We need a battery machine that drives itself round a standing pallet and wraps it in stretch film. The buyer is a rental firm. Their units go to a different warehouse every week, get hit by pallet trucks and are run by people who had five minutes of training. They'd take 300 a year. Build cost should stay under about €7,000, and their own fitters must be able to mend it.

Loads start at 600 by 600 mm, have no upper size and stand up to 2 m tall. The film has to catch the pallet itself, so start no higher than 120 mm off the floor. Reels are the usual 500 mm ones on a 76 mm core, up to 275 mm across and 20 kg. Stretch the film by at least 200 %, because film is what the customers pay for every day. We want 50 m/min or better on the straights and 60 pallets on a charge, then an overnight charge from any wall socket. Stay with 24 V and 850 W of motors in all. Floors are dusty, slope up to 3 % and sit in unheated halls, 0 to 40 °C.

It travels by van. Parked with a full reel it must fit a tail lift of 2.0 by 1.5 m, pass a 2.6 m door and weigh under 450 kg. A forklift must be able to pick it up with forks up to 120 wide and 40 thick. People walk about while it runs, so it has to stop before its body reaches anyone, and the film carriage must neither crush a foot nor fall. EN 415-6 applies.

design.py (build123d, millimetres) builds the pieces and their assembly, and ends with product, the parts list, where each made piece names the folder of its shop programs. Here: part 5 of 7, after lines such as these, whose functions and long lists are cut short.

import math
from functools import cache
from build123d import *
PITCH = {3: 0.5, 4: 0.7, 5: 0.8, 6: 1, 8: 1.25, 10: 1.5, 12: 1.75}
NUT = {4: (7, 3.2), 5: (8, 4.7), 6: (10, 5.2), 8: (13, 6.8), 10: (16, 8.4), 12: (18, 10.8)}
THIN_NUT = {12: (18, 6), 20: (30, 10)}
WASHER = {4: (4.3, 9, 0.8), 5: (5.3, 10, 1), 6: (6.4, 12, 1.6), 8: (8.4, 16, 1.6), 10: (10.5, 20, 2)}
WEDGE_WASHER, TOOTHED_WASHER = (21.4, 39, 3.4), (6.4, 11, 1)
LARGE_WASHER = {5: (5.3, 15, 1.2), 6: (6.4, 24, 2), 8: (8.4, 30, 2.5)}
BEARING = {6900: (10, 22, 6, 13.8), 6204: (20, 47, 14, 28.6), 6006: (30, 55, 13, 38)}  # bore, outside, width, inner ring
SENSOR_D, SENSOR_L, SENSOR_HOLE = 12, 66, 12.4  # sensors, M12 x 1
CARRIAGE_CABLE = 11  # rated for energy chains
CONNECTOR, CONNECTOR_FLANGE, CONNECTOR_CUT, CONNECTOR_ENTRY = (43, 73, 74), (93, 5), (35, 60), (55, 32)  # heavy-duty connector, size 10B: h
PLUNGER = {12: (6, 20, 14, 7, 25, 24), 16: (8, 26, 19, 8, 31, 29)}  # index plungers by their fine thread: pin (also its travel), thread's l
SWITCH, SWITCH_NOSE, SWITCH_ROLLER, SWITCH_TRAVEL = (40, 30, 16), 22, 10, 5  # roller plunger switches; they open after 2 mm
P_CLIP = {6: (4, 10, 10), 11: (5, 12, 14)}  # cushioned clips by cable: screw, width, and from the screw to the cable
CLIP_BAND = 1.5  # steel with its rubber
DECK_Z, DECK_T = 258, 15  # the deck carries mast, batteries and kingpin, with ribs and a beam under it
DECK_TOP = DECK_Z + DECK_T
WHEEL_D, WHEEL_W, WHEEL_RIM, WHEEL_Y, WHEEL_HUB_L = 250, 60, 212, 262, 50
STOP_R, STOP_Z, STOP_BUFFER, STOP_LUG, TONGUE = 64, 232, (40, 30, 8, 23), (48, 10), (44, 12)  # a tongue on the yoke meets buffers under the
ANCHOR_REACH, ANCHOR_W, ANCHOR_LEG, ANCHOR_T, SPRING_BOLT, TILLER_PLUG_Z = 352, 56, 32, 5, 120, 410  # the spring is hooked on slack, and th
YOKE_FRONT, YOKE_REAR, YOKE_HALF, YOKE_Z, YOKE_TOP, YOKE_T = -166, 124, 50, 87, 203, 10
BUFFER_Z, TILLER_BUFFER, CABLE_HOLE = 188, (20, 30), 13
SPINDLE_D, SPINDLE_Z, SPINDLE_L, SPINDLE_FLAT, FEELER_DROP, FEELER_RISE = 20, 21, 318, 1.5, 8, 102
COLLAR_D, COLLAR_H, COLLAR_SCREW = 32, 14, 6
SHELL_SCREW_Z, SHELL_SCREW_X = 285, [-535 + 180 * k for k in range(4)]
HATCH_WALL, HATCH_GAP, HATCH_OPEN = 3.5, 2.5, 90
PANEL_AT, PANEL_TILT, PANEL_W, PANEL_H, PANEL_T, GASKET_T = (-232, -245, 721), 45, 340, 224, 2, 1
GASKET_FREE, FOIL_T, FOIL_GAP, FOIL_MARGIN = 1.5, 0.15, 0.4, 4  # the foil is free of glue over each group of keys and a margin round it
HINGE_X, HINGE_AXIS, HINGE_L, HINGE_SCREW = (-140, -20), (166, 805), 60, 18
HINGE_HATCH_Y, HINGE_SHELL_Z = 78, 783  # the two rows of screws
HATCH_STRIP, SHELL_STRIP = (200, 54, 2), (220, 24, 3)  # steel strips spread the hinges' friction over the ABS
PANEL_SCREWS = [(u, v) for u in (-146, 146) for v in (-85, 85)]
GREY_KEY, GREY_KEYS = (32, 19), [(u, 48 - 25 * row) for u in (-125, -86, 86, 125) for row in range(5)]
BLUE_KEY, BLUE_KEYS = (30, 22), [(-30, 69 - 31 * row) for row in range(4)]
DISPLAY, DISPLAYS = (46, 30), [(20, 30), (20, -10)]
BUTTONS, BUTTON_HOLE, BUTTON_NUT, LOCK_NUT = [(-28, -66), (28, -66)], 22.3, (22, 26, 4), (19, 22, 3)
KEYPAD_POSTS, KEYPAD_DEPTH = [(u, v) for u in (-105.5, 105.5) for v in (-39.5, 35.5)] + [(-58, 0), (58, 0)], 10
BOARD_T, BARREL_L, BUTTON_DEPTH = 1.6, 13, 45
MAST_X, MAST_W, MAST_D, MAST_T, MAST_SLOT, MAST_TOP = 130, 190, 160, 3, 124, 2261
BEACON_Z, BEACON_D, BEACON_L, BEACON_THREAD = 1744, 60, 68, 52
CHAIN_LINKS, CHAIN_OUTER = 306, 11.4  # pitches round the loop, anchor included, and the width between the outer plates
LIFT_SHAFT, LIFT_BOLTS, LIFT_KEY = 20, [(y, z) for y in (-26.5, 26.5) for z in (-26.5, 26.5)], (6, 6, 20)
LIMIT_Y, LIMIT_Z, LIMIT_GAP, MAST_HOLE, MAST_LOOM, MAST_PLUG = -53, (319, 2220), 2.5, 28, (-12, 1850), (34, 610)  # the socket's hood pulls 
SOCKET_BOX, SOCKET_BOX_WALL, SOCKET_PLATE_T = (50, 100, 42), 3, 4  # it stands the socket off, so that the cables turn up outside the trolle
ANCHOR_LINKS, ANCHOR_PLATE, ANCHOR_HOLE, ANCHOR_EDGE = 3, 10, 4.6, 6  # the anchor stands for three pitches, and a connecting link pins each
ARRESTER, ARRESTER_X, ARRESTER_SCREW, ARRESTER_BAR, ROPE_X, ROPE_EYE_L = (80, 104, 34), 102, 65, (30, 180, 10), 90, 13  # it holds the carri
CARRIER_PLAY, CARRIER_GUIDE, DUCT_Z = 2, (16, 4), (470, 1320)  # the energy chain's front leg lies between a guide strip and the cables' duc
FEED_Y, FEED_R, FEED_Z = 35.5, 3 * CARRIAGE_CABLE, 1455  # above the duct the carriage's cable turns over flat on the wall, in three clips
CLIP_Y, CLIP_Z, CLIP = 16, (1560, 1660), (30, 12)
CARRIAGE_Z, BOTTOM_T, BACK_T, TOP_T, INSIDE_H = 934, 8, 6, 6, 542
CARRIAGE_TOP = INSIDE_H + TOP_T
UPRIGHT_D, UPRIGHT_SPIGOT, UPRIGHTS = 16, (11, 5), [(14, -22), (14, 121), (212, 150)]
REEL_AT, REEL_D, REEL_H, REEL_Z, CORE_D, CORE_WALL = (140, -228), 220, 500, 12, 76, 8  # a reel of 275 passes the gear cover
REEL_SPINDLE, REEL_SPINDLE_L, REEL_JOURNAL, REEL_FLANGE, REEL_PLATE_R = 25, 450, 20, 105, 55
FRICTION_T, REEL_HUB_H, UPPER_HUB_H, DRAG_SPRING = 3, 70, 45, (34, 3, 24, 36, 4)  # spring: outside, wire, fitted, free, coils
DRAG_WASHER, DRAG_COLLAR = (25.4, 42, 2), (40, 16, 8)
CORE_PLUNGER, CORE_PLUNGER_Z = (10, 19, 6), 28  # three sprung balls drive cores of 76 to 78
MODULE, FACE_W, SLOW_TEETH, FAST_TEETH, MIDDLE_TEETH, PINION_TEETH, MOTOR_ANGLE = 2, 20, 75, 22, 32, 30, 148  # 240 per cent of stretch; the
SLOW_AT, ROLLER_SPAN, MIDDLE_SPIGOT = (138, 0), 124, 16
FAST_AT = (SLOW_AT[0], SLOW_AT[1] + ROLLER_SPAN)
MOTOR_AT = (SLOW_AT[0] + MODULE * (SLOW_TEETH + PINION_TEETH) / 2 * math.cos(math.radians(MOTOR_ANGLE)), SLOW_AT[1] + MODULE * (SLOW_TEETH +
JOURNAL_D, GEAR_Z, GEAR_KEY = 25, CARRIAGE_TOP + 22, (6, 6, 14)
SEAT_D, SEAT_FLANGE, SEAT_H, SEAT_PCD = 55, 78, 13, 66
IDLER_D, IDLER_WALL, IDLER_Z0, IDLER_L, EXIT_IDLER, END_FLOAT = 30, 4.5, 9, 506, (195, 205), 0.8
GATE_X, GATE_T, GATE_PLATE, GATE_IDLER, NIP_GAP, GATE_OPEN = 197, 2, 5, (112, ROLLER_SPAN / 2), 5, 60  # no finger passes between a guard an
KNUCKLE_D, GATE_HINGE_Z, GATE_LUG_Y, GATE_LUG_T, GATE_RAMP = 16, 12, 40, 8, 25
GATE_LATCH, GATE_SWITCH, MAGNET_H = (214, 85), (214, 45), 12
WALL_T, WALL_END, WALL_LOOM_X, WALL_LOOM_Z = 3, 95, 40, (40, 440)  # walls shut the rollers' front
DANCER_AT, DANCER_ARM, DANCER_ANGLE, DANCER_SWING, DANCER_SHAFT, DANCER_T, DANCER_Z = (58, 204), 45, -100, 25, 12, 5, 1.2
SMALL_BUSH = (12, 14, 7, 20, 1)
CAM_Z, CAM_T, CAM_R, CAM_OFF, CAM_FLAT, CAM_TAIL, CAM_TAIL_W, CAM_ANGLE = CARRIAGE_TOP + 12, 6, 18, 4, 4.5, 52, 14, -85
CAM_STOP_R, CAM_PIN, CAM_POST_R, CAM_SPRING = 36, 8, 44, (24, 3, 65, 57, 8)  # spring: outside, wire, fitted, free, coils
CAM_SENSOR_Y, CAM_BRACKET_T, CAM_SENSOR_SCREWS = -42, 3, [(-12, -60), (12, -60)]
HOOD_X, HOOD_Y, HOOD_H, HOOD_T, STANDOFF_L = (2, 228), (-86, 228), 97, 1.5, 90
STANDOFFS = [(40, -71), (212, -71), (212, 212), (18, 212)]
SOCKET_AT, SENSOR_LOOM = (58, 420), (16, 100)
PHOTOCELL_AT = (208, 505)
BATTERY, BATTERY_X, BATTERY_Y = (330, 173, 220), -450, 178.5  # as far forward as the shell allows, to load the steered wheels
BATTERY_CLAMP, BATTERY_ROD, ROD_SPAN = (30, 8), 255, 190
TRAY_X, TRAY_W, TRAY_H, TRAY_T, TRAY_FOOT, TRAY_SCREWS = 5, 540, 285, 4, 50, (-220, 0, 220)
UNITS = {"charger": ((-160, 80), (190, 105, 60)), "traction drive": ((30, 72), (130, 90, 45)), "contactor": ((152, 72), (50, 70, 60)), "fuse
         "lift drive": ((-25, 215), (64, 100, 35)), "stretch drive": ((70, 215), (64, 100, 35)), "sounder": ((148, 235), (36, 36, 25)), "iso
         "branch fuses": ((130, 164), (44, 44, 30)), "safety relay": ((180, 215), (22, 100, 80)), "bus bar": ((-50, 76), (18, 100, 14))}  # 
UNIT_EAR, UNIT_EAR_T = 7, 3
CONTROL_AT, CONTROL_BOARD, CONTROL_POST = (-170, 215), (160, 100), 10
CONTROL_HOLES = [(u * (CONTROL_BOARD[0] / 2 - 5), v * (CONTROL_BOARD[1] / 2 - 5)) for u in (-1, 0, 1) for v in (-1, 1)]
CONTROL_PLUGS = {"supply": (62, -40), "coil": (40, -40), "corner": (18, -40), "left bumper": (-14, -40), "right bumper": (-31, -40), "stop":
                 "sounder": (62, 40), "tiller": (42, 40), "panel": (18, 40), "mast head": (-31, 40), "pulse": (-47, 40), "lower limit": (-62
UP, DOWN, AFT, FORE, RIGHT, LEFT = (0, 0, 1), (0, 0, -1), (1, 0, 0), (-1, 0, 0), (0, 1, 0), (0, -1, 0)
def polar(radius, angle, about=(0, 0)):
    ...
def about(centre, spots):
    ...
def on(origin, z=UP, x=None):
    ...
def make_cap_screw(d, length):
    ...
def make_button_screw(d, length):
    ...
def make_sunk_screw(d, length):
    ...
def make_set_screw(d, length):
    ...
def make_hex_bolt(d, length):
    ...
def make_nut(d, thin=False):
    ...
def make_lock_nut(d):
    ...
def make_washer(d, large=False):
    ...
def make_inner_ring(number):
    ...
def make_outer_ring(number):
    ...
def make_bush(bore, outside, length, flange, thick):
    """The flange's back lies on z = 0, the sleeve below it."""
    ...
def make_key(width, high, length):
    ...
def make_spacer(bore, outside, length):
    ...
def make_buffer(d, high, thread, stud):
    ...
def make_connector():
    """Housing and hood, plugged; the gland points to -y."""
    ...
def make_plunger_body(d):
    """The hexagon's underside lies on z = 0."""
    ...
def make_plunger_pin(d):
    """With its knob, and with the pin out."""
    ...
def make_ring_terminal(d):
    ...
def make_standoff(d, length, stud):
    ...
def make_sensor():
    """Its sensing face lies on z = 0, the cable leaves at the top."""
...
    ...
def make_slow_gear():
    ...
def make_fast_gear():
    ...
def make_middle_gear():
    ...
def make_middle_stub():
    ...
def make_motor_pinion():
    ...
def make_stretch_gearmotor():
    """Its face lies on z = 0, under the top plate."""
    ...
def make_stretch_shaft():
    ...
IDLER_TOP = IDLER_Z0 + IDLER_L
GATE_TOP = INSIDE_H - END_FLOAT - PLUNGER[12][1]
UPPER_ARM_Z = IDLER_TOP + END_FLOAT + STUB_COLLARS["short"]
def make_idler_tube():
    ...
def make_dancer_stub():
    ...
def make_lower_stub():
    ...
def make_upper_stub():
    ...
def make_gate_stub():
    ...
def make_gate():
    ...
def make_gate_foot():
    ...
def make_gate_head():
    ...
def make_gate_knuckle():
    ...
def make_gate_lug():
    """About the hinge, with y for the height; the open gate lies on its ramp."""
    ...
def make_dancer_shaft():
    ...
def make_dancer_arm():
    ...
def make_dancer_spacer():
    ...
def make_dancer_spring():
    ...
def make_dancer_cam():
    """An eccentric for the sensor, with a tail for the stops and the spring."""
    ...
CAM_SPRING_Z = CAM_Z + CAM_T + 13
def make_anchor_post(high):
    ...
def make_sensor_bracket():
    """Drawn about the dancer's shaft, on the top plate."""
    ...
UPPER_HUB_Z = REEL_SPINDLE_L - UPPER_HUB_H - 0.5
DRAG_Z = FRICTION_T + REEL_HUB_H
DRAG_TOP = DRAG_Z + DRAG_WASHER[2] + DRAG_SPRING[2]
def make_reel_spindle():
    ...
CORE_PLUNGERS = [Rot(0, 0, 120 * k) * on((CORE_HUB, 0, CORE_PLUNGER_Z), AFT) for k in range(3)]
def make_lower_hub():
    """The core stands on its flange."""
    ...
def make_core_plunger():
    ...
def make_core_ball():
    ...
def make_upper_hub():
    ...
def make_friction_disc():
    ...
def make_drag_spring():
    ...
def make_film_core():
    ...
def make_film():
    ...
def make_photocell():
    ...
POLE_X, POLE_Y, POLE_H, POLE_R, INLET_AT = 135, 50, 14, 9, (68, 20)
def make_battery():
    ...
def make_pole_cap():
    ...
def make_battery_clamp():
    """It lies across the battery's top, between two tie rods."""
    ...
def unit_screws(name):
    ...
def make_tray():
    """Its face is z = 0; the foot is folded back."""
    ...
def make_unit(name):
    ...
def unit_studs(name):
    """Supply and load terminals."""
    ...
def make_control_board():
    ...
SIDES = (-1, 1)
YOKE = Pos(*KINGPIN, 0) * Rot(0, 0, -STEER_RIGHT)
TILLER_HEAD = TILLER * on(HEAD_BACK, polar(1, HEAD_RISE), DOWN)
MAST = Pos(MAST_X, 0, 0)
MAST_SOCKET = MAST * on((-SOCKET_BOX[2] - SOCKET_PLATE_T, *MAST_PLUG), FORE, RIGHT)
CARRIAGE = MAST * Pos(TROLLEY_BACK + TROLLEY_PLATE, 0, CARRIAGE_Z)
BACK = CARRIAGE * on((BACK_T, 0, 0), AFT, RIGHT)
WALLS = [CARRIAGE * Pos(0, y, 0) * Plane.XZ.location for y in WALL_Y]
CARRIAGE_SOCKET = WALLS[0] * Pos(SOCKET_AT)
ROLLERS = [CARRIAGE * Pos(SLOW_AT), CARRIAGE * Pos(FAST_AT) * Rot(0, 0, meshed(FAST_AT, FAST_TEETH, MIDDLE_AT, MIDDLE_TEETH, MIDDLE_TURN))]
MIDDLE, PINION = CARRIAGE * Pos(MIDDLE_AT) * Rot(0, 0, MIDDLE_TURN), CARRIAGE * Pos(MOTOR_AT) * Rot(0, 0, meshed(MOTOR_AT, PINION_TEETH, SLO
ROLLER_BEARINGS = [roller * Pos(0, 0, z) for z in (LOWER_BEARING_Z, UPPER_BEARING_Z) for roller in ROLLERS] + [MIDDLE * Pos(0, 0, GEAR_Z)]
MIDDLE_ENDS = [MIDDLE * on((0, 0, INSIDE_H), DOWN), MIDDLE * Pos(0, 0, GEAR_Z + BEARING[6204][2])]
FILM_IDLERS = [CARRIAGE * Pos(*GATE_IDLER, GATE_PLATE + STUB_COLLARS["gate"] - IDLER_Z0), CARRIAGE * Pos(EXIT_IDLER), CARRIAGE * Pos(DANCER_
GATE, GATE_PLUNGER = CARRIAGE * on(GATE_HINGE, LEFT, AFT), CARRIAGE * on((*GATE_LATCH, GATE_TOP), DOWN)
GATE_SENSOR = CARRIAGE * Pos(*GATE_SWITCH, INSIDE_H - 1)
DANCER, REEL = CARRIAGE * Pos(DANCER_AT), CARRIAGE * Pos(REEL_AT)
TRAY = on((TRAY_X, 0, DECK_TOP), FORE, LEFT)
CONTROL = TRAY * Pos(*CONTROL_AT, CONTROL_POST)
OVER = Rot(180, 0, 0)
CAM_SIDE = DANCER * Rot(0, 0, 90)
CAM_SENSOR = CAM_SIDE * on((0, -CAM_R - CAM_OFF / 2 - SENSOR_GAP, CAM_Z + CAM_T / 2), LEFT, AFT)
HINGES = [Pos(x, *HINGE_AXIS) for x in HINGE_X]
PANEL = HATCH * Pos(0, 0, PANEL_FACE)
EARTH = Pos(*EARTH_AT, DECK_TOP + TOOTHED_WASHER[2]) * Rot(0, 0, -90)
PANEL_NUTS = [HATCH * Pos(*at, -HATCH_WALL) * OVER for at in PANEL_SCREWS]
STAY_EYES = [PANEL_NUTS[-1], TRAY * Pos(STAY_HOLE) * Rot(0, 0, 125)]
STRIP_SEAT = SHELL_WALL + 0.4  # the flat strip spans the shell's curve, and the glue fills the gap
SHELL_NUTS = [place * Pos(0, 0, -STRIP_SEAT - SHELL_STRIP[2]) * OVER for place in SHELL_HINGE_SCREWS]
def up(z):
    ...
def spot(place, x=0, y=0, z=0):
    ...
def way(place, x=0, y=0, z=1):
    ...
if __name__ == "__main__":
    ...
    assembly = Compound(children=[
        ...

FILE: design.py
        *[CARRIAGE * Pos(*at, SWITCH[2]) * make_cap_screw(4, 20) for at in TRIP_SCREWS],  # Trip switch screw
        CARRIAGE * up(INSIDE_H) * make_top_plate(),  # Top plate-1
        CARRIAGE * Pos(*SENSOR_LOOM, INSIDE_H) * make_grommet(CABLE_HOLE, TOP_T),  # Sensor grommet-1
        *[CARRIAGE * Pos(*at, CARRIAGE_TOP) * make_washer(8) for at in UPRIGHTS],  # Top plate washer
        *[CARRIAGE * Pos(*at, CARRIAGE_TOP + WASHER[8][2]) * make_cap_screw(8, 20) for at in UPRIGHTS],  # Top plate screw
        *[roller * make_roller_stub() for roller in ROLLERS],  # Roller stub
        *[roller * up(-BOTTOM_T) * OVER * make_sunk_screw(8, 20) for roller in ROLLERS],  # Roller stub screw
        *[place * make_inner_ring(6204) for place in ROLLER_BEARINGS],  # Roller inner ring
        *[place * make_outer_ring(6204) for place in ROLLER_BEARINGS],  # Roller outer ring
        *[roller * up(LOWER_BEARING_Z) * make_lower_plug() for roller in ROLLERS],  # Lower plug
        *[roller * up(TUBE_Z) * make_roller_tube() for roller in ROLLERS],  # Roller tube
        *[roller * up(TUBE_Z) * make_roller_sleeve() for roller in ROLLERS],  # Roller sleeve
        *[roller * up(ROLLER_TOP) * make_upper_plug() for roller in ROLLERS],  # Upper plug
        *[roller * make_roller_journal() for roller in ROLLERS],  # Roller journal
        *[CARRIAGE * Pos(*at, CARRIAGE_TOP) * make_bearing_seat() for at in (SLOW_AT, FAST_AT)],  # Bearing seat
        *[CARRIAGE * Pos(*at, CARRIAGE_TOP + SEAT_H) * make_cap_screw(5, 20) for at in about(SLOW_AT, SEAT_SCREWS) + about(FAST_AT, SEAT_SCREWS)],  # Seat screw
        *[roller * up(UPPER_BEARING_Z + BEARING[6204][2]) * make_gear_spacer() for roller in ROLLERS],  # Gear spacer
        CARRIAGE * Pos(*MOTOR_AT, INSIDE_H) * make_stretch_gearmotor(),  # Stretch gearmotor-1
        PINION * up(INSIDE_H) * make_stretch_shaft(),  # Stretch shaft-1
        *[CARRIAGE * Pos(*at, CARRIAGE_TOP) * make_cap_screw(6, 16) for at in about(MOTOR_AT, MOTOR_SCREWS)],  # Stretch motor screw
        ROLLERS[0] * up(GEAR_Z) * make_slow_gear(),  # Slow gear-1
        ROLLERS[1] * up(GEAR_Z) * make_fast_gear(),  # Fast gear-1
        MIDDLE * up(GEAR_Z) * make_middle_gear(),  # Middle gear-1
        MIDDLE * make_middle_stub(),  # Middle stub-1
        *[end * make_washer(6, True) for end in MIDDLE_ENDS],  # Middle washer
        *[end * up(LARGE_WASHER[6][2]) * make_button_screw(6, 12) for end in MIDDLE_ENDS],  # Middle screw
        PINION * up(GEAR_Z) * make_motor_pinion(),  # Motor pinion-1
        *[shaft * on((BEARING[6204][0] / 2 - 3.5, 0, GEAR_KEY_AT), AFT, UP) * make_key(*GEAR_KEY) for shaft in (*ROLLERS, PINION)],  # Gear key
        *[shaft * up(GEAR_Z + FACE_W) * make_washer(6, True) for shaft in (*ROLLERS, PINION)],  # Gear washer

        *[shaft * up(GEAR_Z + FACE_W + LARGE_WASHER[6][2]) * make_button_screw(6, 12) for shaft in (*ROLLERS, PINION)],  # Gear screw
        *[idler * up(IDLER_Z0) * make_idler_tube() for idler in FILM_IDLERS],  # Idler tube
        *[idler * up(z) * make_outer_ring(6900) for idler in FILM_IDLERS for z in (IDLER_Z0, IDLER_TOP - BEARING[6900][2])],  # Idler outer ring
        *[idler * up(z) * make_inner_ring(6900) for idler in FILM_IDLERS for z in (IDLER_Z0, IDLER_TOP - BEARING[6900][2])],  # Idler inner ring
        FILM_IDLERS[1] * make_lower_stub(),  # Lower stub-1
        FILM_IDLERS[1] * up(INSIDE_H) * OVER * make_upper_stub(),  # Upper stub-1
        FILM_IDLERS[1] * up(-BOTTOM_T) * OVER * make_sunk_screw(5, 16),  # Lower stub screw-1
        FILM_IDLERS[1] * up(CARRIAGE_TOP) * make_cap_screw(5, 16),  # Upper stub screw-1
        CARRIAGE * make_gate(),  # Gate-1
        CARRIAGE * make_gate_foot(),  # Gate foot-1
        CARRIAGE * up(GATE_TOP) * make_gate_head(),  # Gate head-1
        GATE * up(0.5 - GATE_LUG_Y) * make_gate_knuckle(),  # Gate knuckle-1
        *[GATE * up(z) * make_gate_lug() for z in (GATE_LUG_Y, -GATE_LUG_Y - GATE_LUG_T)],  # Gate lug
        GATE * up(GATE_LUG_Y + GATE_LUG_T) * make_hex_bolt(8, 110),  # Gate bolt-1
        GATE * OVER * up(GATE_LUG_Y + GATE_LUG_T) * make_lock_nut(8),  # Gate nut-1
        *[CARRIAGE * Pos(GATE_IDLER) * place * make_gate_stub() for place in (up(GATE_PLATE), up(GATE_TOP) * OVER)],  # Gate stub
        *[CARRIAGE * Pos(GATE_IDLER) * place * make_sunk_screw(5, 12) for place in (OVER, up(GATE_TOP + GATE_PLATE))],  # Gate stub screw
        GATE_PLUNGER * make_plunger_body(12),  # Gate latch-1
        GATE_PLUNGER * make_plunger_pin(12),  # Gate latch pin-1
        CARRIAGE * Pos(*GATE_SWITCH, GATE_TOP + GATE_PLATE) * make_buffer(SENSOR_D, MAGNET_H, 5, GATE_PLATE),  # Gate magnet-1
        GATE_SENSOR * make_sensor(),  # Gate switch-1
        CARRIAGE * Pos(*GATE_SWITCH, CARRIAGE_TOP) * Rot(0, 0, 90) * make_nut(12, True),  # Gate switch nut-1
        *[DANCER * place * make_bush(*SMALL_BUSH) for place in (Pos(), up(INSIDE_H) * OVER)],  # Dancer bush
        DANCER * Rot(0, 0, CAM_ANGLE) * make_dancer_shaft(),  # Dancer shaft-1
        *[DANCER * Rot(0, 0, DANCER_ANGLE) * place * make_dancer_arm() for place in (up(DANCER_Z + DANCER_T) * OVER, up(UPPER_ARM_Z))],  # Dancer arm
        DANCER * up(UPPER_ARM_Z + DANCER_T) * make_dancer_spacer(),  # Dancer spacer-1
        *[FILM_IDLERS[2] * place * make_dancer_stub() for place in (up(DANCER_Z + DANCER_T), up(UPPER_ARM_Z) * OVER)],  # Dancer stub
        *[FILM_IDLERS[2] * place * make_sunk_screw(5, 12) for place in (up(DANCER_Z) * OVER, up(UPPER_ARM_Z + DANCER_T))],  # Dancer stub screw
        DANCER * Rot(0, 0, CAM_ANGLE) * up(CAM_Z) * make_dancer_cam(),  # Dancer cam-1
        DANCER * up(CAM_Z + CAM_T) * make_washer(5, True),  # Cam washer-1
        DANCER * up(CAM_Z + CAM_T + LARGE_WASHER[5][2]) * make_button_screw(5, 10),  # Cam screw-1
        *[CARRIAGE * Pos(*at, INSIDE_H) * make_dowel(CAM_PIN, 24) for at in CAM_STOPS],  # Cam stop
        CARRIAGE * Pos(*CAM_POST, CAM_Z + CAM_T) * make_anchor_post(CAM_SPRING_Z - CAM_Z - CAM_T),  # Cam post-1
        CARRIAGE * Pos(*CAM_ANCHOR, CARRIAGE_TOP) * make_anchor_post(CAM_SPRING_Z - CARRIAGE_TOP),  # Dancer spring post-1
        CARRIAGE * on((*polar(4, CAM_PULL, CAM_POST), CAM_SPRING_Z), polar(1, CAM_PULL)) * make_dancer_spring(),  # Dancer spring-1
        CAM_SIDE * up(CARRIAGE_TOP) * make_sensor_bracket(),  # Sensor bracket-1
        *[CARRIAGE * Pos(*at, CARRIAGE_TOP + CAM_BRACKET_T) * make_cap_screw(4, 10) for at in CAM_BRACKET_SCREWS],  # Sensor bracket screw
        CAM_SENSOR * make_sensor(),  # Dancer sensor-1
        *[CAM_SIDE * on((0, CAM_SENSOR_Y + y, CAM_Z + CAM_T / 2), LEFT, AFT) * make_nut(12, True) for y in (THIN_NUT[12][1], -CAM_BRACKET_T)],  # Dancer sensor nut
        *[CARRIAGE * Pos(*at, CARRIAGE_TOP) * make_standoff(6, STANDOFF_L, TOP_T) for at in STANDOFFS],  # Cover standoff
        CARRIAGE * up(CARRIAGE_TOP + STANDOFF_L) * make_gear_cover(),  # Gear cover-1
        *[CARRIAGE * Pos(*at, CARRIAGE_TOP + STANDOFF_L + HOOD_T) * make_button_screw(6, 10) for at in STANDOFFS],  # Gear cover screw
        CARRIAGE_SOCKET * make_connector(),  # Carriage socket-1
        BACK * Pos(PHOTOCELL_AT) * make_photocell(),  # Photocell-1
        *[BACK * Pos(*at, 15) * make_cap_screw(4, 20) for at in PHOTOCELL_SCREWS],  # Photocell screw
        REEL * make_reel_spindle(),  # Reel spindle-1
        REEL * up(-BOTTOM_T) * OVER * make_sunk_screw(10, 25),  # Reel spindle bolt-1
        REEL * make_friction_disc(),  # Friction disc-1
        REEL * up(FRICTION_T) * make_lower_hub(),  # Lower hub-1
        *[REEL * up(FRICTION_T) * place * make_core_plunger() for place in CORE_PLUNGERS],  # Core plunger
        *[REEL * up(FRICTION_T) * place * make_core_ball() for place in CORE_PLUNGERS],  # Core ball
        REEL * up(DRAG_Z) * make_spacer(*DRAG_WASHER),  # Drag washer-1
        REEL * up(DRAG_Z + DRAG_WASHER[2]) * make_drag_spring(),  # Drag spring-1
        REEL * up(DRAG_TOP) * make_collar(REEL_SPINDLE, *DRAG_COLLAR),  # Drag collar-1
        REEL * on((REEL_SPINDLE / 2 + 8, 0, DRAG_TOP + DRAG_COLLAR[1] / 2), AFT) * make_set_screw(DRAG_COLLAR[2], 8),  # Drag collar screw-1
        REEL * up(UPPER_HUB_Z) * make_upper_hub(),  # Upper hub-1
        REEL * up(REEL_SPINDLE_L) * make_washer(8, True),  # Reel washer-1
        REEL * up(REEL_SPINDLE_L + LARGE_WASHER[8][2]) * make_button_screw(8, 16),  # Reel screw-1
        REEL * up(REEL_Z) * make_film_core(),  # Film core-1
        REEL * up(REEL_Z) * make_film(),  # Film-1

        TRAY * make_tray(),  # Tray-1
        *[Pos(*at, DECK_TOP + TRAY_T) * make_cap_screw(6, 12) for at in TRAY_BOLTS],  # Tray screw
        TRAY * Pos(UNITS["charger"][0]) * make_unit("charger"),  # Charger-1
        TRAY * Pos(UNITS["traction drive"][0]) * make_unit("traction drive"),  # Traction controller-1
        *[TRAY * Pos(UNITS[name][0]) * make_unit("lift drive") for name in ("lift drive", "stretch drive")],  # Speed controller
        TRAY * Pos(UNITS["contactor"][0]) * make_unit("contactor"),  # Contactor-1
        TRAY * Pos(UNITS["fuse"][0]) * make_unit("fuse"),  # Main fuse-1
        TRAY * Pos(UNITS["isolator"][0]) * make_unit("isolator"),  # Isolator-1
        TRAY * Pos(UNITS["sounder"][0]) * make_unit("sounder"),  # Sounder-1
        TRAY * Pos(UNITS["branch fuses"][0]) * make_unit("branch fuses"),  # Branch fuses-1
        TRAY * Pos(UNITS["safety relay"][0]) * make_unit("safety relay"),  # Safety relay-1
        TRAY * Pos(UNITS["bus bar"][0]) * make_unit("bus bar"),  # Bus bar-1
        EARTH * up(-TOOTHED_WASHER[2]) * make_spacer(*TOOTHED_WASHER),  # Earth washer-1
        EARTH * make_ring_terminal(6),  # Earth terminal-1
        EARTH * up(1) * make_cap_screw(6, 10),  # Earth screw-1
        *[TRAY * Pos(*at, UNIT_EAR_T) * make_button_screw(4, 8) for name in UNITS for at in unit_screws(name)],  # Unit screw
        *[TRAY * Pos(at) * make_standoff(3, CONTROL_POST, 6) for at in about(CONTROL_AT, CONTROL_HOLES)],  # Board standoff
        CONTROL * make_control_board(),  # Control board-1
        *[CONTROL * Pos(*at, BOARD_T) * make_button_screw(3, 6) for at in CONTROL_HOLES],  # Control board screw
        *[Pos(BATTERY_X, side * BATTERY_Y, DECK_TOP) * Rot(0, 0, 90 - 90 * side) * make_battery() for side in SIDES],  # Battery
        *[Pos(BATTERY_X + end * POLE_X, side * (BATTERY_Y + POLE_Y), DECK_TOP + BATTERY[2]) * make_pole_cap() for end in SIDES for side in SIDES],  # Pole cap
        *[Pos(BATTERY_X, side * BATTERY_Y, DECK_TOP + BATTERY[2]) * make_battery_clamp() for side in SIDES],  # Battery clamp
        *[Pos(*at, DECK_Z + 1) * make_dowel(8, BATTERY_ROD) for at in BATTERY_RODS],  # Battery rod
        *[Pos(*at, DECK_TOP + BATTERY[2] + BATTERY_CLAMP[1]) * make_lock_nut(8) for at in BATTERY_RODS],  # Battery nut

        make_shell(),  # Shell-1
        *[shell_screw_at(x, side) * make_washer(6) for side in SIDES for x in SHELL_SCREW_X],  # Shell washer
        *[shell_screw_at(x, side) * up(WASHER[6][2]) * make_button_screw(6, 12) for side in SIDES for x in SHELL_SCREW_X],  # Shell screw
        HATCH * make_hatch(),  # Hatch-1
        *[hinge * make_shell_leaf() for hinge in HINGES],  # Shell leaf
        *[hinge * make_hatch_leaf() for hinge in HINGES],  # Hatch leaf
        *[place * up(LEAF_T) * make_button_screw(5, 16) for place in SHELL_HINGE_SCREWS],  # Shell leaf screw
        *[place * make_sunk_screw(4, 16) for place in HATCH_HINGE_SCREWS],  # Hatch leaf screw
        on(HINGE_SEAT + (sum(HINGE_X) / 2, 0, 0), HINGE_SLOPE, AFT) * up(-STRIP_SEAT) * make_shell_strip(),  # Shell strip-1
        Pos(sum(HINGE_X) / 2, HINGE_HATCH_Y, HATCH_TOP - HATCH_WALL) * make_hatch_strip(),  # Hatch strip-1
        *[place * make_lock_nut(5) for place in SHELL_NUTS],  # Shell leaf nut
        *[place * up(-HATCH_WALL - HATCH_STRIP[2] - LEAF_T) * OVER * make_lock_nut(4) for place in HATCH_HINGE_SCREWS],  # Hatch leaf nut
        LOCK * make_lock_body(),  # Lock barrel-1
        LOCK * make_lock_plug(),  # Lock plug-1
        LOCK * up(-HATCH_WALL - LOCK_NUT[2] - 0.03) * make_panel_nut(*LOCK_NUT),  # Lock nut-1
        LOCK * up(-CAM_DEPTH) * make_lock_cam(),  # Lock cam-1
        LOCK * up(-CAM_DEPTH - 2) * OVER * make_flanged_screw(),  # Lock screw-1
        HATCH * make_panel_gasket(),  # Panel gasket-1
        HATCH * up(GASKET_T) * make_panel_plate(),  # Panel plate-1
        PANEL * make_foil_spacer(),  # Foil spacer-1
        PANEL * up(FOIL_GAP) * make_keypad_foil(),  # Keypad foil-1
        *[PANEL * Pos(at) * make_button_screw(5, 16) for at in PANEL_SCREWS],  # Panel screw
        *[place * make_washer(5) for place in PANEL_NUTS[:-1]],  # Panel washer
        *[eye * make_ring_terminal(5) for eye in STAY_EYES],  # Stay eye
        STAY_EYES[1] * up(1) * make_button_screw(5, 12),  # Stay screw-1
        STAY_EYES[1] * up(-TRAY_T) * OVER * make_lock_nut(5),  # Stay nut-1
        *[place * up(WASHER[5][2]) * make_lock_nut(5) for place in PANEL_NUTS],  # Panel nut
        *[PANEL * Pos(at) * OVER * make_spacer(3, 4.2, KEYPAD_DEPTH) for at in KEYPAD_POSTS],  # Keypad standoff
        HATCH * up(KEYPAD_Z) * make_keypad_board(),  # Keypad board-1
        *[HATCH * Pos(*at, KEYPAD_Z) * OVER * make_button_screw(3, 6) for at in KEYPAD_POSTS],  # Keypad screw
        *[PANEL * Pos(*at, -KEYPAD_DEPTH) * make_key_switch(*GREY_KEY) for at in GREY_KEYS],  # Grey key
        *[PANEL * Pos(*at, -KEYPAD_DEPTH) * make_key_switch(*BLUE_KEY) for at in BLUE_KEYS],  # Blue key
        *[PANEL * Pos(*at, -KEYPAD_DEPTH) * make_display() for at in DISPLAYS],  # Display
        PANEL * Pos(BUTTONS[0]) * make_reset_button(),  # Reset button-1
        PANEL * Pos(BUTTONS[0]) * make_reset_cap(),  # Reset cap-1
        PANEL * Pos(BUTTONS[1]) * make_stop_button(),  # Stop button-1
        PANEL * Pos(BUTTONS[1]) * make_stop_head(),  # Stop head-1
        *[PANEL * Pos(*at, -PANEL_T - BUTTON_NUT[2]) * make_panel_nut(*BUTTON_NUT) for at in BUTTONS],  # Button nut
    ])

    def each(name, numbers=1):
        return [f"{name}-{k}" for k in (range(1, numbers + 1) if isinstance(numbers, int) else numbers)]

    def ones(*names):
        return [f"{name}-1" for name in names]

    def made(material, finish, *names, **more):
        return {name: {"folder": name.lower().replace(" ", "_"), "material": material, "finish": finish, **more} for name in names}

    def standard(code, *names, **more):
        return {name: {"bought": code, **more} for name in names}

    def bought(name, what, material, finish, grams, *threads, **more):
        return {name: {"bought": what, "material": material, "finish": finish, "grams": grams, **({"threads": list(threads)} if threads else {}), **more}}

    def thread(d, start, end, at=(0, 0), male=False, pitch=None):
        return {"male": male, "d": d, "pitch": pitch or PITCH[d], "from": [*at, start], "to": [*at, end]}

    def cross_thread(d, start, end):
        return {"male": False, "d": d, "pitch": PITCH[d], "from": list(start), "to": list(end)}

    def joined(how, first, *others):
        return [[first, other, how] for other in others]

    def paired(how, firsts, seconds):
        return [[first, second, how] for first, second in zip(firsts, seconds)]

    def hinge(name, base, place, axis=None, **more):
        return {"name": name, "type": "hinge", "on": base, "moves": name, "at": spot(place), "axis": axis or way(place), **more}

    def put(copies, direction=None, travel=60, **more):
        return {"put": [copies] if isinstance(copies, str) else copies, **({"from": list(direction), "travel": travel} if direction else {}), **more}

    def group(name, steps, direction=None, travel=60, **more):
        return [{"group": name, "steps": steps}, put(f"@{name}", direction, travel, **more)]

    def lead(d, *stops, finish="black rubber"):
        return {"d": d, "finish": finish, "through": [[stop[0] if len(stop) == 3 else "frame", list(stop[-2]), list(stop[-1])] for stop in stops]}

    def stud(name, k):
        (u, v), (du, dv) = UNITS[name][0], unit_studs(name)[k]
        return spot(TRAY, u + du, v + dv, UNITS[name][1][2] + 10)

    def face(name, u, v, depth=20):
        """A terminal on a unit's edge; u and v run from -1 to 1 across it."""
        (across, high), size = UNITS[name]
        return spot(TRAY, across + u * size[0] / 2, high + v * size[1] / 2, depth)

    def plug(name):
        return spot(CONTROL, *CONTROL_PLUGS[name], BOARD_T), FORE

    def landing(name):
        return plug(name)[0], AFT

    def wired(*stops):
        """Points in front of the tray, each with its heading."""
        return [(spot(TRAY, *stop[:3]), way(TRAY, *stop[3:])) for stop in stops]

    def into_hood(x, z):
        return spot(MAST_SOCKET, x, -CONNECTOR[1] / 2 - CONNECTOR_ENTRY[1], CONNECTOR_ENTRY[0] + z), DOWN

    def ducted(contact, y):
        """From a contact of the mast socket, round a quarter turn in its box, and up the duct."""
        x, z = MAST_T + CARRIAGE_CABLE / 2 + CLIP_BAND, MAST_PLUG[1] - 15
        return within(MAST, "frame", *[((out - SOCKET_BOX[2], MAST_PLUG[0] + contact, z), AFT) for out in (-SOCKET_PLATE_T, 8)], ((x, y, z + 46), UP), ((x, y, DUCT_Z[1]), UP))

    def clipped(contact, y):
        """On from the duct, over the turn of the carriage's cable, and through the clips."""
        x = MAST_T + 1 + CLIP[1] / 2
        return [*ducted(contact, y), *within(MAST, "frame", ((x + 2, y - 12, FEED_Z - 20), UP), ((x + 9.5, y - 12, FEED_Z + FEED_R), UP), *[((x, y - 4, z), UP) for z in (CLIP_Z[0] - 10, CLIP_Z[-1] + 10)])]

    def gripped(seat, body, cable, heading):
        """Through a P-clip, along its x or against it."""
        _, wide, reach = P_CLIP[cable]
        return within(seat, body, *[((heading * end * wide / 2, reach, CLIP_BAND + cable / 2), (heading, 0, 0)) for end in SIDES])

    def plunger_unit(name, d, what, grams):
        pin, long = PLUNGER[d][:2]
        what = f"index plunger M{d}x1.5, pin {pin}, travel {pin}{what}"
        return {**bought(name, what, "steel", ZINC, grams, thread(d, -1, -long, male=True, pitch=1.5)), **bought(f"{name} pin", what, "steel", "black plastic", grams)}

    def slide(name, base, place, axis, **more):
        return {**hinge(name, base, place, axis, **more), "type": "slide"}

    def from_switch(place, body):
        return within(place, body, ((-SWITCH_NOSE - SWITCH[0], 0, SWITCH[2] / 2), FORE))

    def through_wall(k, z, aside=0):
        """Toward the room between the walls."""
        return within(WALLS[k], "lift", *[((WALL_LOOM_X + aside, z, depth), (0, 0, 2 * k - 1)) for depth in (4, -WALL_T - 4)[::1 - 2 * k]])

    def at_socket(x, z):
        return "lift", spot(CARRIAGE_SOCKET, x, z), LEFT

    def pole(end, side):
        return BATTERY_X + end * POLE_X, side * (BATTERY_Y + POLE_Y), DECK_TOP + BATTERY[2] + POLE_H

    def within(place, body, *stops):
        return [(body, spot(place, *at), way(place, *heading)) for at, heading in stops]

    STEEL, SHEET, BAR, ALU = "mild steel S235", "steel DC01", "free-cutting steel 11SMnPb30", "aluminium 6061-T6"
    GREY, BLACK, ZINC, RED = "#d4d4d2 paint", "#1a1a1a paint", "zinc steel", "red rubber"
    TRANSAXLE = "transaxle gearbox 30:1 with differential, motor 24 V 400 W 3060 rpm and spring brake with release lever, 150 N m at the axle"
    LIFT_UNIT, STRETCH_UNIT = "worm gearbox 100:1, self-locking, with motor 24 V 200 W 2300 rpm and spring brake 1.5 N m", "planetary gearbox 12:1 with motor 24 V 250 W 3000 rpm"
    CHAIN, GAS_SPRING = f"roller chain 08B-1, {CHAIN_LINKS - ANCHOR_LINKS - 2} pitches, with two connecting links", "gas spring with eyes 8/18, stroke 60, length 225, 500 N"
    LIMIT_SWITCH, HEAVY_PLUG = "limit switch with roller plunger, 2 NC positive opening, 24 V 3 A, IP67", "heavy-duty connector 10B, 6 poles 40 A and 12 poles 10 A, housing and hood"
    CROSS_SWITCH = "limit switch with cross roller plunger, 10 N, 2 NC positive opening, 24 V 3 A, IP67"
    SIDE_UNIT = "guide roller 32 x 12, polyamide, with ball bearing, bore 8"
    SENSOR_THREAD, BARREL_THREAD = thread(12, 0, SENSOR_L - 6, male=True, pitch=1), thread(22, 0, -BARREL_L, male=True, pitch=1.5)
    PANEL_NUT = ("panel nut M22x1.5", "PA6", "grey plastic", 2, thread(22, 0, BUTTON_NUT[2], pitch=1.5))
    YOKE_LEFT, YOKE_RIGHT, YOKE_FORE = way(YOKE, 0, -1, 0), way(YOKE, 0, 1, 0), way(YOKE, -1, 0, 0)
    HEAD_OUT, HEAD_IN, PANEL_OUT, PANEL_IN = way(TILLER_HEAD), way(TILLER_HEAD * OVER), way(PANEL), way(PANEL * OVER)
    TRAY_TOP, HOOD_BEND, LOOP_Z = DECK_TOP + TRAY_H, MAST_PLUG[1] + 100, 925
    KEYS = each("Grey key", len(GREY_KEYS)) + each("Blue key", len(BLUE_KEYS)) + each("Display", 2)
    GUIDE_NAMES = [f"guide roller {k}" for k in range(1, 9)]
    SIDE_NAMES, TRIP_NAMES = [f"side roller {k}" for k in range(1, 5)], [f"trip switch {k}" for k in range(1, 4)]
    IDLER_NAMES, ROCKER_NAMES = ["first idler", "second idler", "dancer roller"], ["left rocker", "right rocker"]

    def roller_group(k):
        return [put(f"Roller tube-{k}"), put(f"Roller sleeve-{k}", UP, 520), put(f"Lower plug-{k}", DOWN), put(f"Upper plug-{k}", UP), put(f"Roller journal-{k}", UP),
                put([f"Roller outer ring-{k}", f"Roller inner ring-{k}"], DOWN)]

    def idler_group(k, lower, upper):
        return [put(f"Idler tube-{k}"), put([f"Idler outer ring-{2 * k - 1}", f"Idler inner ring-{2 * k - 1}"], DOWN), put([f"Idler outer ring-{2 * k}", f"Idler inner ring-{2 * k}"], UP), put(lower, DOWN), put(upper, UP)]

    def rocker_steps(k):
        end, pair = BAND_ENDS[k - 1], (2 * k - 1, 2 * k)
        rocker = [put(f"Rocker tube-{k}"), put(f"Bumper rocker-{k}", way(end)), put(f"Notch cam-{k}", way(ROCKER_AXES[k - 1], 1, 0, 0)), put(f"Rocker bush-{pair[0]}", DOWN), put(f"Rocker bush-{pair[1]}", UP)]
        return [*group(ROCKER_NAMES[k - 1], rocker, way(end, 1, 0, 0), 160), put(f"Rocker pin-{k}", UP, 140), put(f"Rocker circlip-{pair[0]}", DOWN), put(f"Rocker circlip-{pair[1]}", UP),
                put(f"Rocker stop-{k}", path=[[0, 0, -40], [100 * part for part in way(end, 1, 0, 0)]]), put(f"Rocker stop nut-{k}", UP),
                put([f"Bumper switch-{k}", f"Bumper switch plunger-{k}"], way(ROCKER_AXES[k - 1], 1, 0, 0), 80), put(each("Switch screw", pair), DOWN, 40), put(each("Switch washer", pair), UP), put(each("Switch nut", pair), UP)]

    BRACKET_STEPS = [[put("Left bracket-1"), put(ones("Switch plate", "Pivot lug"), FORE, 160)], [put("Right bracket-1")]]

    def wheel_steps(k, out):
        return [put(f"Wheel washer-{k}", out), put(f"Wheel bolt-{k}", out)]

    product = {
        "name": "Self-propelled pallet stretch wrapper",
        "yearly": 300,
        "pieces": {
            **made(STEEL, GREY, "Deck", threads=[thread(8, 0, DECK_T, at) for at in BATTERY_RODS]),
            **made(STEEL, BLACK, "Top plate", threads=[thread(SENSOR_D, 0, TOP_T, GATE_SWITCH, pitch=1)]),
            **made(STEEL, GREY, "Left skirt", "Right skirt", "Fork channel", "Bulkhead", "Front beam", "Mast rib", "Axle saddle", "Shell rail", "Kingpin housing", "Stop lug", "Corner lug", "Spring anchor", "Battery stop",
                   "Kingpin", "Yoke top", "Left yoke side", "Right yoke side", "Yoke front", "Yoke floor", "Stop tongue", "Tiller hub", "Tiller cheek", "Head back", "Head box", "Head rim", "Head lid", "Tiller grip",
                   "Arm flange", "Lower arm", "Arm upright", "Upper arm", "Left bracket", "Right bracket", "Switch plate", "Pivot lug", "Socket box", "Socket plate", "Carrier guide", "Mast foot", "Mast", "Eye lug", "Cover tab", "Mast cap", "Guard lug", "Jack lug", "Arrester bar"),
            **made("structural steel S355", GREY, "Tiller tube"),
            **made(SHEET, GREY, "Lift cover", "Lift cover top", "Lift cover floor", "Chain guard", "Cable duct"),
            **made(STEEL, BLACK, "Bottom plate", "Back plate", "Upright", "Trolley side", "Trolley plate", "Chain anchor", "Side lug", "Carrier lug", "Dancer shaft", "Dancer arm",
                   "Left wall", "Right wall", "Gate foot", "Gate head", "Gate knuckle", "Gate lug"),
            **made(SHEET, BLACK, "Gate"),
            **made(STEEL, ZINC, "Steering lever", "Spring post", "Bumper clamp", "Tensioner", "Dancer cam", "Sensor bracket", "Tray", "Battery clamp", "Notch cam", "Bumper rocker", "Rocker tube", "Hatch strip", "Shell strip"),
            **made(BAR, ZINC, "Kingpin spacer", "Front axle", "Front spacer", "Tiller pin", "Rocker pin", "Long gas spacer", "Short gas spacer", "Idler spacer", "Gear spacer",
                   "Dancer spacer", "Reel spindle", "Trip hanger", "Trip cam"),
            **made(BAR, "blackened steel", "Feeler spindle", "Roller journal", "Roller stub", "Middle stub", "Lower stub", "Upper stub", "Dancer stub", "Gate stub"),
            **made("steel C45", "blackened steel", "Slow gear", "Fast gear", "Middle gear", "Motor pinion"),
            **made(ALU, "aluminium", "Roller tube", "Lower plug", "Upper plug", "Bearing seat", "Idler tube"),
            **made("aluminium 5052-H32", "#f0f0ee paint", "Panel plate"),
            **made("aluminium 5052-H32", BLACK, "Trip plate", "Gear cover"),
            **made("acetal (POM)", "black plastic", "Lower hub", "Upper hub"),
            **made("spring steel", "steel", "Steering spring", "Dancer spring", "Drag spring"),
            **made("ABS", "#e6c000 plastic", "Shell"),
            **made("ABS", "#c4c4c6 paint", "Hatch"),
            **made("spring steel", "#202022 paint", "Bumper band"),

            **made("foam", "black rubber", "Panel gasket"),  # closed-cell EPDM
            **made("PET", "clear", "Keypad foil", "Foil spacer"),
            **made("cork", "cork", "Friction disc"),
            **made("FR4", "green", "Control board", "Keypad board"),

            **bought("Transaxle", TRANSAXLE, "aluminium A380", "#303032 paint", 16000),
            **{key: value for name in ("Left half shaft", "Right half shaft") for key, value in bought(name, TRANSAXLE, "steel C45", "steel", 1700, thread(8, WHEEL_Y + WHEEL_HUB_L - 0.5, WHEEL_Y + WHEEL_HUB_L - 22.5)).items()},
            **bought("Drive wheel", "drive wheel 250 x 60, bore 25 with keyway, rubber on cast iron", "cast iron", "#dcdcda paint", 4300),
            **bought("Drive tyre", "drive wheel 250 x 60, bore 25 with keyway, rubber on cast iron", "rubber", "black rubber", 950),
            **bought("Front wheel", "wheel 200 x 50, bore 20, ball bearings, rubber on aluminium", "aluminium A380", "aluminium", 800),
            **bought("Front tyre", "wheel 200 x 50, bore 20, ball bearings, rubber on aluminium", "rubber", "black rubber", 850),
            **bought("Front wheel bearing", "wheel 200 x 50, bore 20, ball bearings, rubber on aluminium", "steel", "blackened steel", 220),
            **bought("Feeler rim", "wheel 3.00-4, 260 x 85, bore 20, ball bearings, block tread", "steel", "grey paint", 550),
            **bought("Feeler tyre", "wheel 3.00-4, 260 x 85, bore 20, ball bearings, block tread", "rubber", "#2a2a2c rubber", 800),
            **bought("Feeler bearing", "wheel 3.00-4, 260 x 85, bore 20, ball bearings, block tread", "steel", "steel", 200),
            **bought("Kingpin outer ring", "ball bearing 6006-2RS, 30 x 55 x 13", "bearing steel 100Cr6", "steel", 80),
            **bought("Kingpin inner ring", "ball bearing 6006-2RS, 30 x 55 x 13", "bearing steel 100Cr6", "steel", 38),
            **bought("Kingpin shim", "shim ring 30 x 38 x 1", "steel", "steel", 3),
            **bought("Stop buffer", "rubber buffer 40 x 30, stud M8 x 23", "rubber", "black rubber", 70, thread(8, 0, -STOP_BUFFER[3], male=True)),
            **bought("Spring eye", f"eye bolt M8 x {SPRING_BOLT}", "steel", ZINC, 100, thread(8, 0, -SPRING_BOLT, male=True)),
            **bought("Arrester eye", "eye bolt DIN580 M8", "steel", ZINC, 60, thread(8, 0, -ROPE_EYE_L, male=True)),
            **bought("Fall arrester", "self-retracting load arrester 100 kg, wire rope 2 m, locks at 0.6 m/s", "aluminium A380", "black paint", 900),
            **bought("Battery rod", f"threaded rod DIN976 M8 x {BATTERY_ROD}", "steel", ZINC, 80, thread(8, 0, BATTERY_ROD, male=True)),
            **plunger_unit("Tiller latch", 16, ", with rest position", 35), **plunger_unit("Gate latch", 12, "", 18),
            **bought("Core plunger", "ball plunger M10 x 19, 40 to 80 N", "steel", "blackened steel", 10, thread(10, -0.5, -CORE_PLUNGER[1] - 0.5, male=True)),
            **bought("Core ball", "ball plunger M10 x 19, 40 to 80 N", "steel", "steel", 1),
            **bought("Lifting eye", "eye bolt DIN580 M12", "steel", ZINC, 180, thread(12, 0, -20.5, male=True)),  # for the mast alone: the machine is lifted by its fork entries
            **bought("Tiller bush", "flanged composite bush 16 x 18 x 12", "steel", "steel", 7),
            **{key: value for name in ("Dancer bush", "Rocker bush") for key, value in bought(name, "flanged composite bush 12 x 14 x 7", "steel", "steel", 4).items()},
            **bought("Tiller buffer", "rubber buffer 20 x 30, stud M6 x 10", "rubber", "black rubber", 18, thread(6, 0, -YOKE_T, male=True)),
            **bought("Foot buffer", "rubber buffer 20 x 25, stud M6 x 6", "rubber", "black rubber", 16, thread(6, 0, -6, male=True)),
            **bought("Cap buffer", "rubber buffer 20 x 15, tapped M6 x 8", "rubber", "black rubber", 12, thread(6, 0, 8)),
            **bought("Tiller circlip", "shaft circlip DIN 471 16 x 1", "spring steel", "blackened steel", 1, flexible=True),
            **bought("Rocker circlip", "shaft circlip DIN 471 12 x 1", "spring steel", "blackened steel", 0.5, flexible=True),
            **bought("Gas spring tube", GAS_SPRING, "steel", "black paint", 95),
            **bought("Gas spring rod", GAS_SPRING, "steel", "blackened steel", 50),
            **bought("Arm plug", "tube plug 35 x 35", "LDPE", "black plastic", 8),
            **bought("Feeler collar", "set collar DIN 705 A20", "steel", "blackened steel", 50, cross_thread(6, (COLLAR_D / 2, 0, COLLAR_H / 2), (SPINDLE_D / 2, 0, COLLAR_H / 2))),
            **bought("Drag collar", "set collar DIN 705 A25", "steel", ZINC, 90, cross_thread(DRAG_COLLAR[2], (DRAG_COLLAR[0] / 2, 0, DRAG_COLLAR[1] / 2), (REEL_SPINDLE / 2, 0, DRAG_COLLAR[1] / 2))),
            **bought("Drag washer", "thrust washer 25 x 42 x 2", "steel", "steel", 13),
            **bought("Deck grommet", "rubber grommet for a 20 mm hole, 15 mm panel", "rubber", "black rubber", 4),
            **bought("Mast grommet", "rubber grommet for a 28 mm hole, 3 mm panel", "rubber", "black rubber", 3),
            **bought("Skirt grommet", "rubber grommet for a 20 mm hole, 6 mm panel", "rubber", "black rubber", 2),
            **bought("Tiller grommet", "rubber grommet for a 16 mm hole, 2 mm panel", "rubber", "black rubber", 1),
            **bought("Sensor grommet", "rubber grommet for a 13 mm hole, 6 mm panel", "rubber", "black rubber", 1),
            **bought("Plate grommet", "rubber grommet for a 28 mm hole, 10 mm panel", "rubber", "black rubber", 4),
            **bought("Back grommet", "rubber grommet for a 20 mm hole, 6 mm panel", "rubber", "black rubber", 2),
            **bought("Wall grommet", "rubber grommet for a 13 mm hole, 3 mm panel", "rubber", "black rubber", 1),
            **bought("Carrier end", "energy chain 15 x 18, radius 60, 1040 long, with its end brackets", "PA6", "black plastic", 12),
            **bought("Cable clip", "self-adhesive cable clip 30 x 12", "PA6", "black plastic", 3),
            **bought("Tiller clip", "cushioned P-clip 6 mm with clinch nut M4", "steel", ZINC, 4, thread(4, 0, CLIP_BAND + NUT[4][1])), **bought("Feed clip", "cushioned P-clip 11 mm, M5", "steel", ZINC, 6),
            **bought("Kingpin washer", "pair of wedge lock washers M20, 21.4 x 39 x 3.4", "steel", ZINC, 22),
            **bought("Earth washer", "toothed washer DIN6797 A M6", "steel", ZINC, 0.4),
            **bought("Earth terminal", "ring terminal M6", "copper", "nickel", 2),
            **bought("Stay eye", "crimped cord eye M5", "steel", ZINC, 2),
            **bought("Pole cap", "battery pole cap 18 mm", "rubber", "black rubber", 4),
            **bought("Lift gearmotor", LIFT_UNIT, "aluminium A380", "grey paint", 6100, *[thread(8, 0, -16, at) for at in LIFT_BOLTS]),
            **bought("Lift shaft", LIFT_UNIT, "steel C45", "steel", 600, thread(6, SPROCKET_END - 0.5, SPROCKET_END - 18.5)),
            **bought("Lift sprocket", "sprocket 08B-1, 17 teeth, bore 20 with keyway", "steel C45", "blackened steel", 420),
            **bought("Idler sprocket", "idler sprocket 08B-1, 17 teeth, with ball bearing, bore 12", "steel C45", ZINC, 190),
            **bought("Idler sprocket bearing", "idler sprocket 08B-1, 17 teeth, with ball bearing, bore 12", "steel", "steel", 50),
            **bought("Lift chain", CHAIN, "steel", "steel", 2700),
            **bought("Guide roller", "guide roller 50 x 22, polyamide, with ball bearing, bore 10", "PA6", "white plastic", 45),
            **bought("Guide hub", "guide roller 50 x 22, polyamide, with ball bearing, bore 10", "steel", "steel", 60),
            **bought("Side roller", SIDE_UNIT, "PA6", "white plastic", 8), **bought("Side hub", SIDE_UNIT, "steel", "steel", 20),
            **bought("Stretch gearmotor", STRETCH_UNIT, "steel", BLACK, 4600, *[thread(6, 0, -14, at) for at in MOTOR_SCREWS]),
            **bought("Stretch shaft", STRETCH_UNIT, "steel C45", "steel", 300, thread(6, JOURNAL_TOP - INSIDE_H, JOURNAL_TOP - INSIDE_H - 14)),
            **bought("Roller sleeve", "ribbed polyurethane sleeve 70 x 80 x 502, 60 Shore A", "rubber", "#c9b524 rubber", 700),
            **bought("Cam post", "spring anchor post M5 x 13", "steel", ZINC, 5, thread(5, 0, -6, male=True)),
            **bought("Dancer spring post", "spring anchor post M5 x 31", "steel", ZINC, 12, thread(5, 0, -6, male=True)),
            **bought("Cover standoff", "male-female hexagon standoff M6 x 90", "steel", ZINC, 58, thread(6, 0, -TOP_T, male=True), thread(6, STANDOFF_L, STANDOFF_L - 15)),
            **bought("Board standoff", "male-female hexagon standoff M3 x 10 + 6", "brass", "brass", 2, thread(3, 0, -6, male=True), thread(3, CONTROL_POST, CONTROL_POST - 7.5)),
            **bought("Axle key", "parallel key DIN6885 A 8 x 7 x 32", "steel C45", "steel", 13),
            **bought("Lift key", "parallel key DIN6885 A 6 x 6 x 20", "steel C45", "steel", 5),
            **bought("Gear key", "parallel key DIN6885 A 6 x 6 x 14", "steel C45", "steel", 4),
            **{key: value for name in ("Wheel washer", "Reel washer") for key, value in bought(name, "large washer M8, 30 x 2.5", "steel", ZINC, 13).items()},
            **{key: value for name in ("Sprocket washer", "Gear washer", "Middle washer") for key, value in bought(name, "large washer M6, 24 x 2", "steel", ZINC, 7).items()},
            **bought("Cam washer", "large washer ISO7093 M5", "steel", ZINC, 1.5),
            **bought("Film core", "reel of stretch film, 500 mm, 23 micron", "card", "#b09468 paint", 750, prop=True),
            **bought("Film", "reel of stretch film, 500 mm, 23 micron", "LDPE", "#e4e4e2 plastic", 14400, prop=True),
            **bought("Shell leaf", "cranked torque hinge 60 mm, 2.5 N m", "stainless steel 304", "stainless steel", 55),
            **bought("Hatch leaf", "cranked torque hinge 60 mm, 2.5 N m", "stainless steel 304", "stainless steel", 55),
            **bought("Lock barrel", "quarter-turn lock 19 x 10", "zinc", "chrome", 14, thread(19, 0, 0.1 - CAM_DEPTH, male=True, pitch=1)),
            **bought("Lock plug", "quarter-turn lock 19 x 10", "zinc", "chrome", 14, thread(4, -CAM_DEPTH - 1.9, 6.1 - CAM_DEPTH)),
            **bought("Lock cam", "lock cam 42, square 7", "steel", ZINC, 11),
            **bought("Lock screw", "flanged button screw M4 x 6", "steel", ZINC, 1.5, thread(4, 0, -6, male=True)),
            **bought("Lock nut", "panel nut M19x1", "steel", ZINC, 3, thread(19, 0, LOCK_NUT[2], pitch=1)),

            **bought("Battery", "AGM battery 12 V 110 Ah", "ABS", "dark grey plastic", 32000),
            **bought("Charger", "battery charger 100-240 V, 24 V 15 A, with IEC inlet and drive inhibit", "aluminium", "aluminium", 1900),
            **bought("Traction controller", "DC motor controller 24 V 70 A with brake output and enable input", "aluminium", "black paint", 500),
            **bought("Speed controller", "DC motor controller 24 V 30 A, with an input for each direction, enable input and brake output", "aluminium", "black paint", 220),
            **bought("Contactor", "contactor 80 A with mirror contact, coil 24 V", "PA6", "black plastic", 350),
            **bought("Main fuse", "strip fuse 80 A in holder", "PA6", "black plastic", 70),
            **bought("Branch fuses", "blade fuse holder, 4 ways, with cover: 20, 25, 3 and 20 A", "PA6", "black plastic", 45),
            **bought("Safety relay", "safety relay 24 V, two channels, four safety contacts, 15 ms, with cross-fault detection and monitored reset", "PA6", "yellow plastic", 190),
            **bought("Bus bar", "bus bar 100 A with six studs, on an insulating base", "PA6", "black plastic", 110),
            **bought("Isolator", "battery isolator switch 100 A", "PA6", "red plastic", 140),
            **bought("Sounder", "sounder 24 V 85 dB", "ABS", "black plastic", 25),
            **bought("Limit sensor", "inductive sensor M12, 24 V PNP, 4 mm", "brass", "nickel", 30, SENSOR_THREAD),
            **bought("Pulse sensor", "Hall gear-tooth sensor M12, 24 V PNP", "brass", "nickel", 30, SENSOR_THREAD),
            **{key: value for name in ("Dancer sensor", "Corner sensor") for key, value in bought(name, "analogue inductive sensor M12, 24 V, 0 to 10 V over 6 mm", "brass", "nickel", 30, SENSOR_THREAD).items()},
            **{key: value for name, what in (("Bumper switch", CROSS_SWITCH), ("Trip switch", LIMIT_SWITCH))
               for key, value in {**bought(name, what, "zinc", "black paint", 60), **bought(f"{name} plunger", what, "steel", "steel", 7)}.items()},
            **bought("Gate switch", "coded magnetic safety switch M12, 2 contacts, 24 V", "brass", "nickel", 30, SENSOR_THREAD),
            **bought("Gate magnet", "coded magnet 12 x 12, stud M5", "PA6", "red plastic", 6, thread(5, 0, -GATE_PLATE, male=True)),
            **bought("Photocell", "diffuse photocell 24 V, 1 m", "ABS", "black plastic", 35),
            **bought("Carriage socket", HEAVY_PLUG, "aluminium A380", BLACK, 380), **bought("Mast socket", HEAVY_PLUG, "aluminium A380", BLACK, 380),
            **bought("Tiller plug", "round connector M8, 8 poles, panel socket and moulded plug", "brass", "nickel", 20, thread(12, 0, -14, male=True, pitch=1)),
            **bought("Beacon base", "LED beacon 24 V 2 W, 60 mm", "PC", "black plastic", 45, thread(22, 0, -MAST_T - 6, male=True, pitch=1.5), thread(BEACON_THREAD, 20, 12, pitch=1.5)),
            **bought("Beacon lens", "LED beacon 24 V 2 W, 60 mm", "PC", "#b80c14 plastic", 25, thread(BEACON_THREAD, 20, 13, male=True, pitch=1.5)),
            **bought("Drive button", "double push button 22 mm, 1 NO and 3 NO", "PA6", "black plastic", 35, BARREL_THREAD),
            **bought("Drive button cap", "double push button 22 mm, 1 NO and 3 NO", "PA6", "dark grey plastic", 1),
            **bought("Reset button", "push button 22 mm, 1 NO", "PA6", "black plastic", 25, BARREL_THREAD),
            **bought("Reset cap", "push button 22 mm, 1 NO", "PA6", "white plastic", 2),
            **bought("Stop button", "one-piece mushroom stop switch 22 mm, latching, 2 NC 24 V 3 A", "PA6", "black plastic", 35, BARREL_THREAD),
            **bought("Stop head", "one-piece mushroom stop switch 22 mm, latching, 2 NC 24 V 3 A", "PA6", "#e02818 plastic", 14),
            **bought("Drive button nut", *PANEL_NUT), **bought("Button nut", *PANEL_NUT), **bought("Beacon nut", *PANEL_NUT),
            **bought("Grey key", "tact switch 12 x 12 with cap 32 x 19", "ABS", "#9a9a98 plastic", 3),
            **bought("Blue key", "tact switch 12 x 12 with cap 30 x 22", "ABS", "#1c4f9c plastic", 3),
            **bought("Display", "LED display module, 3 digits, I2C, 5 V", "PC", "#4a1418 plastic", 12),

            # Screws in the tapped holes of shafts, rollers and the lift go in with medium threadlocker
            **standard("BEARING 6204", "Roller inner ring", "Roller outer ring"),
            **standard("BEARING 6900", "Idler inner ring", "Idler outer ring"),
            **standard("STANDOFF M3x10", "Keypad standoff"), **standard("STUD M5x12", "Cover stud"), **standard("STUD M8x30", "Tensioner stud"),
            **standard("STUD M5x12", "Feed stud", finish=GREY), **standard("STUD M5x15", "Carrier stud", finish=GREY),  # their flush heads are coated with the mast
            **standard("ISO2338 8x24", "Cam stop"), **standard("ISO2338 8x12", "Carriage dowel"),
            **standard("ISO4017 M8x16", "Wheel bolt"), **standard("ISO4017 M8x20", "Clamp bolt", "Arm bolt"), **standard("ISO4017 M8x60", "Short gas bolt"), **standard("ISO4017 M8x110", "Long gas bolt", "Gate bolt"),  # the long gas bolt is class 10.9
            **standard("ISO4017 M8x12", "Arrester bolt"), **standard("ISO4017 M8x35", "Side bolt"), **standard("ISO4017 M10x35", "Axle bolt"), **standard("ISO4017 M12x40", "Mast bolt"),
            **standard("ISO4762 M4x10", "Sensor bracket screw"), **standard("ISO4762 M4x8", "Socket screw"), **standard("ISO4762 M4x16", "Yoke clip screw"), **standard("ISO4762 M4x20", "Trip switch screw", "Photocell screw"), **standard("ISO4762 M4x30", "Switch screw"),
            **standard("ISO4762 M5x16", "Upper stub screw"), **standard("ISO4762 M5x20", "Seat screw"),
            **standard("ISO4762 M6x10", "Earth screw"), **standard("ISO4762 M6x12", "Tray screw", "Carriage screw"), **standard("ISO4762 M6x16", "Sprocket screw", "Stretch motor screw"),
            **standard("ISO4762 M8x16", "Lift motor screw"), **standard("ISO4762 M8x20", "Top plate screw"), **standard("ISO4762 M8x50", "Jack screw"),
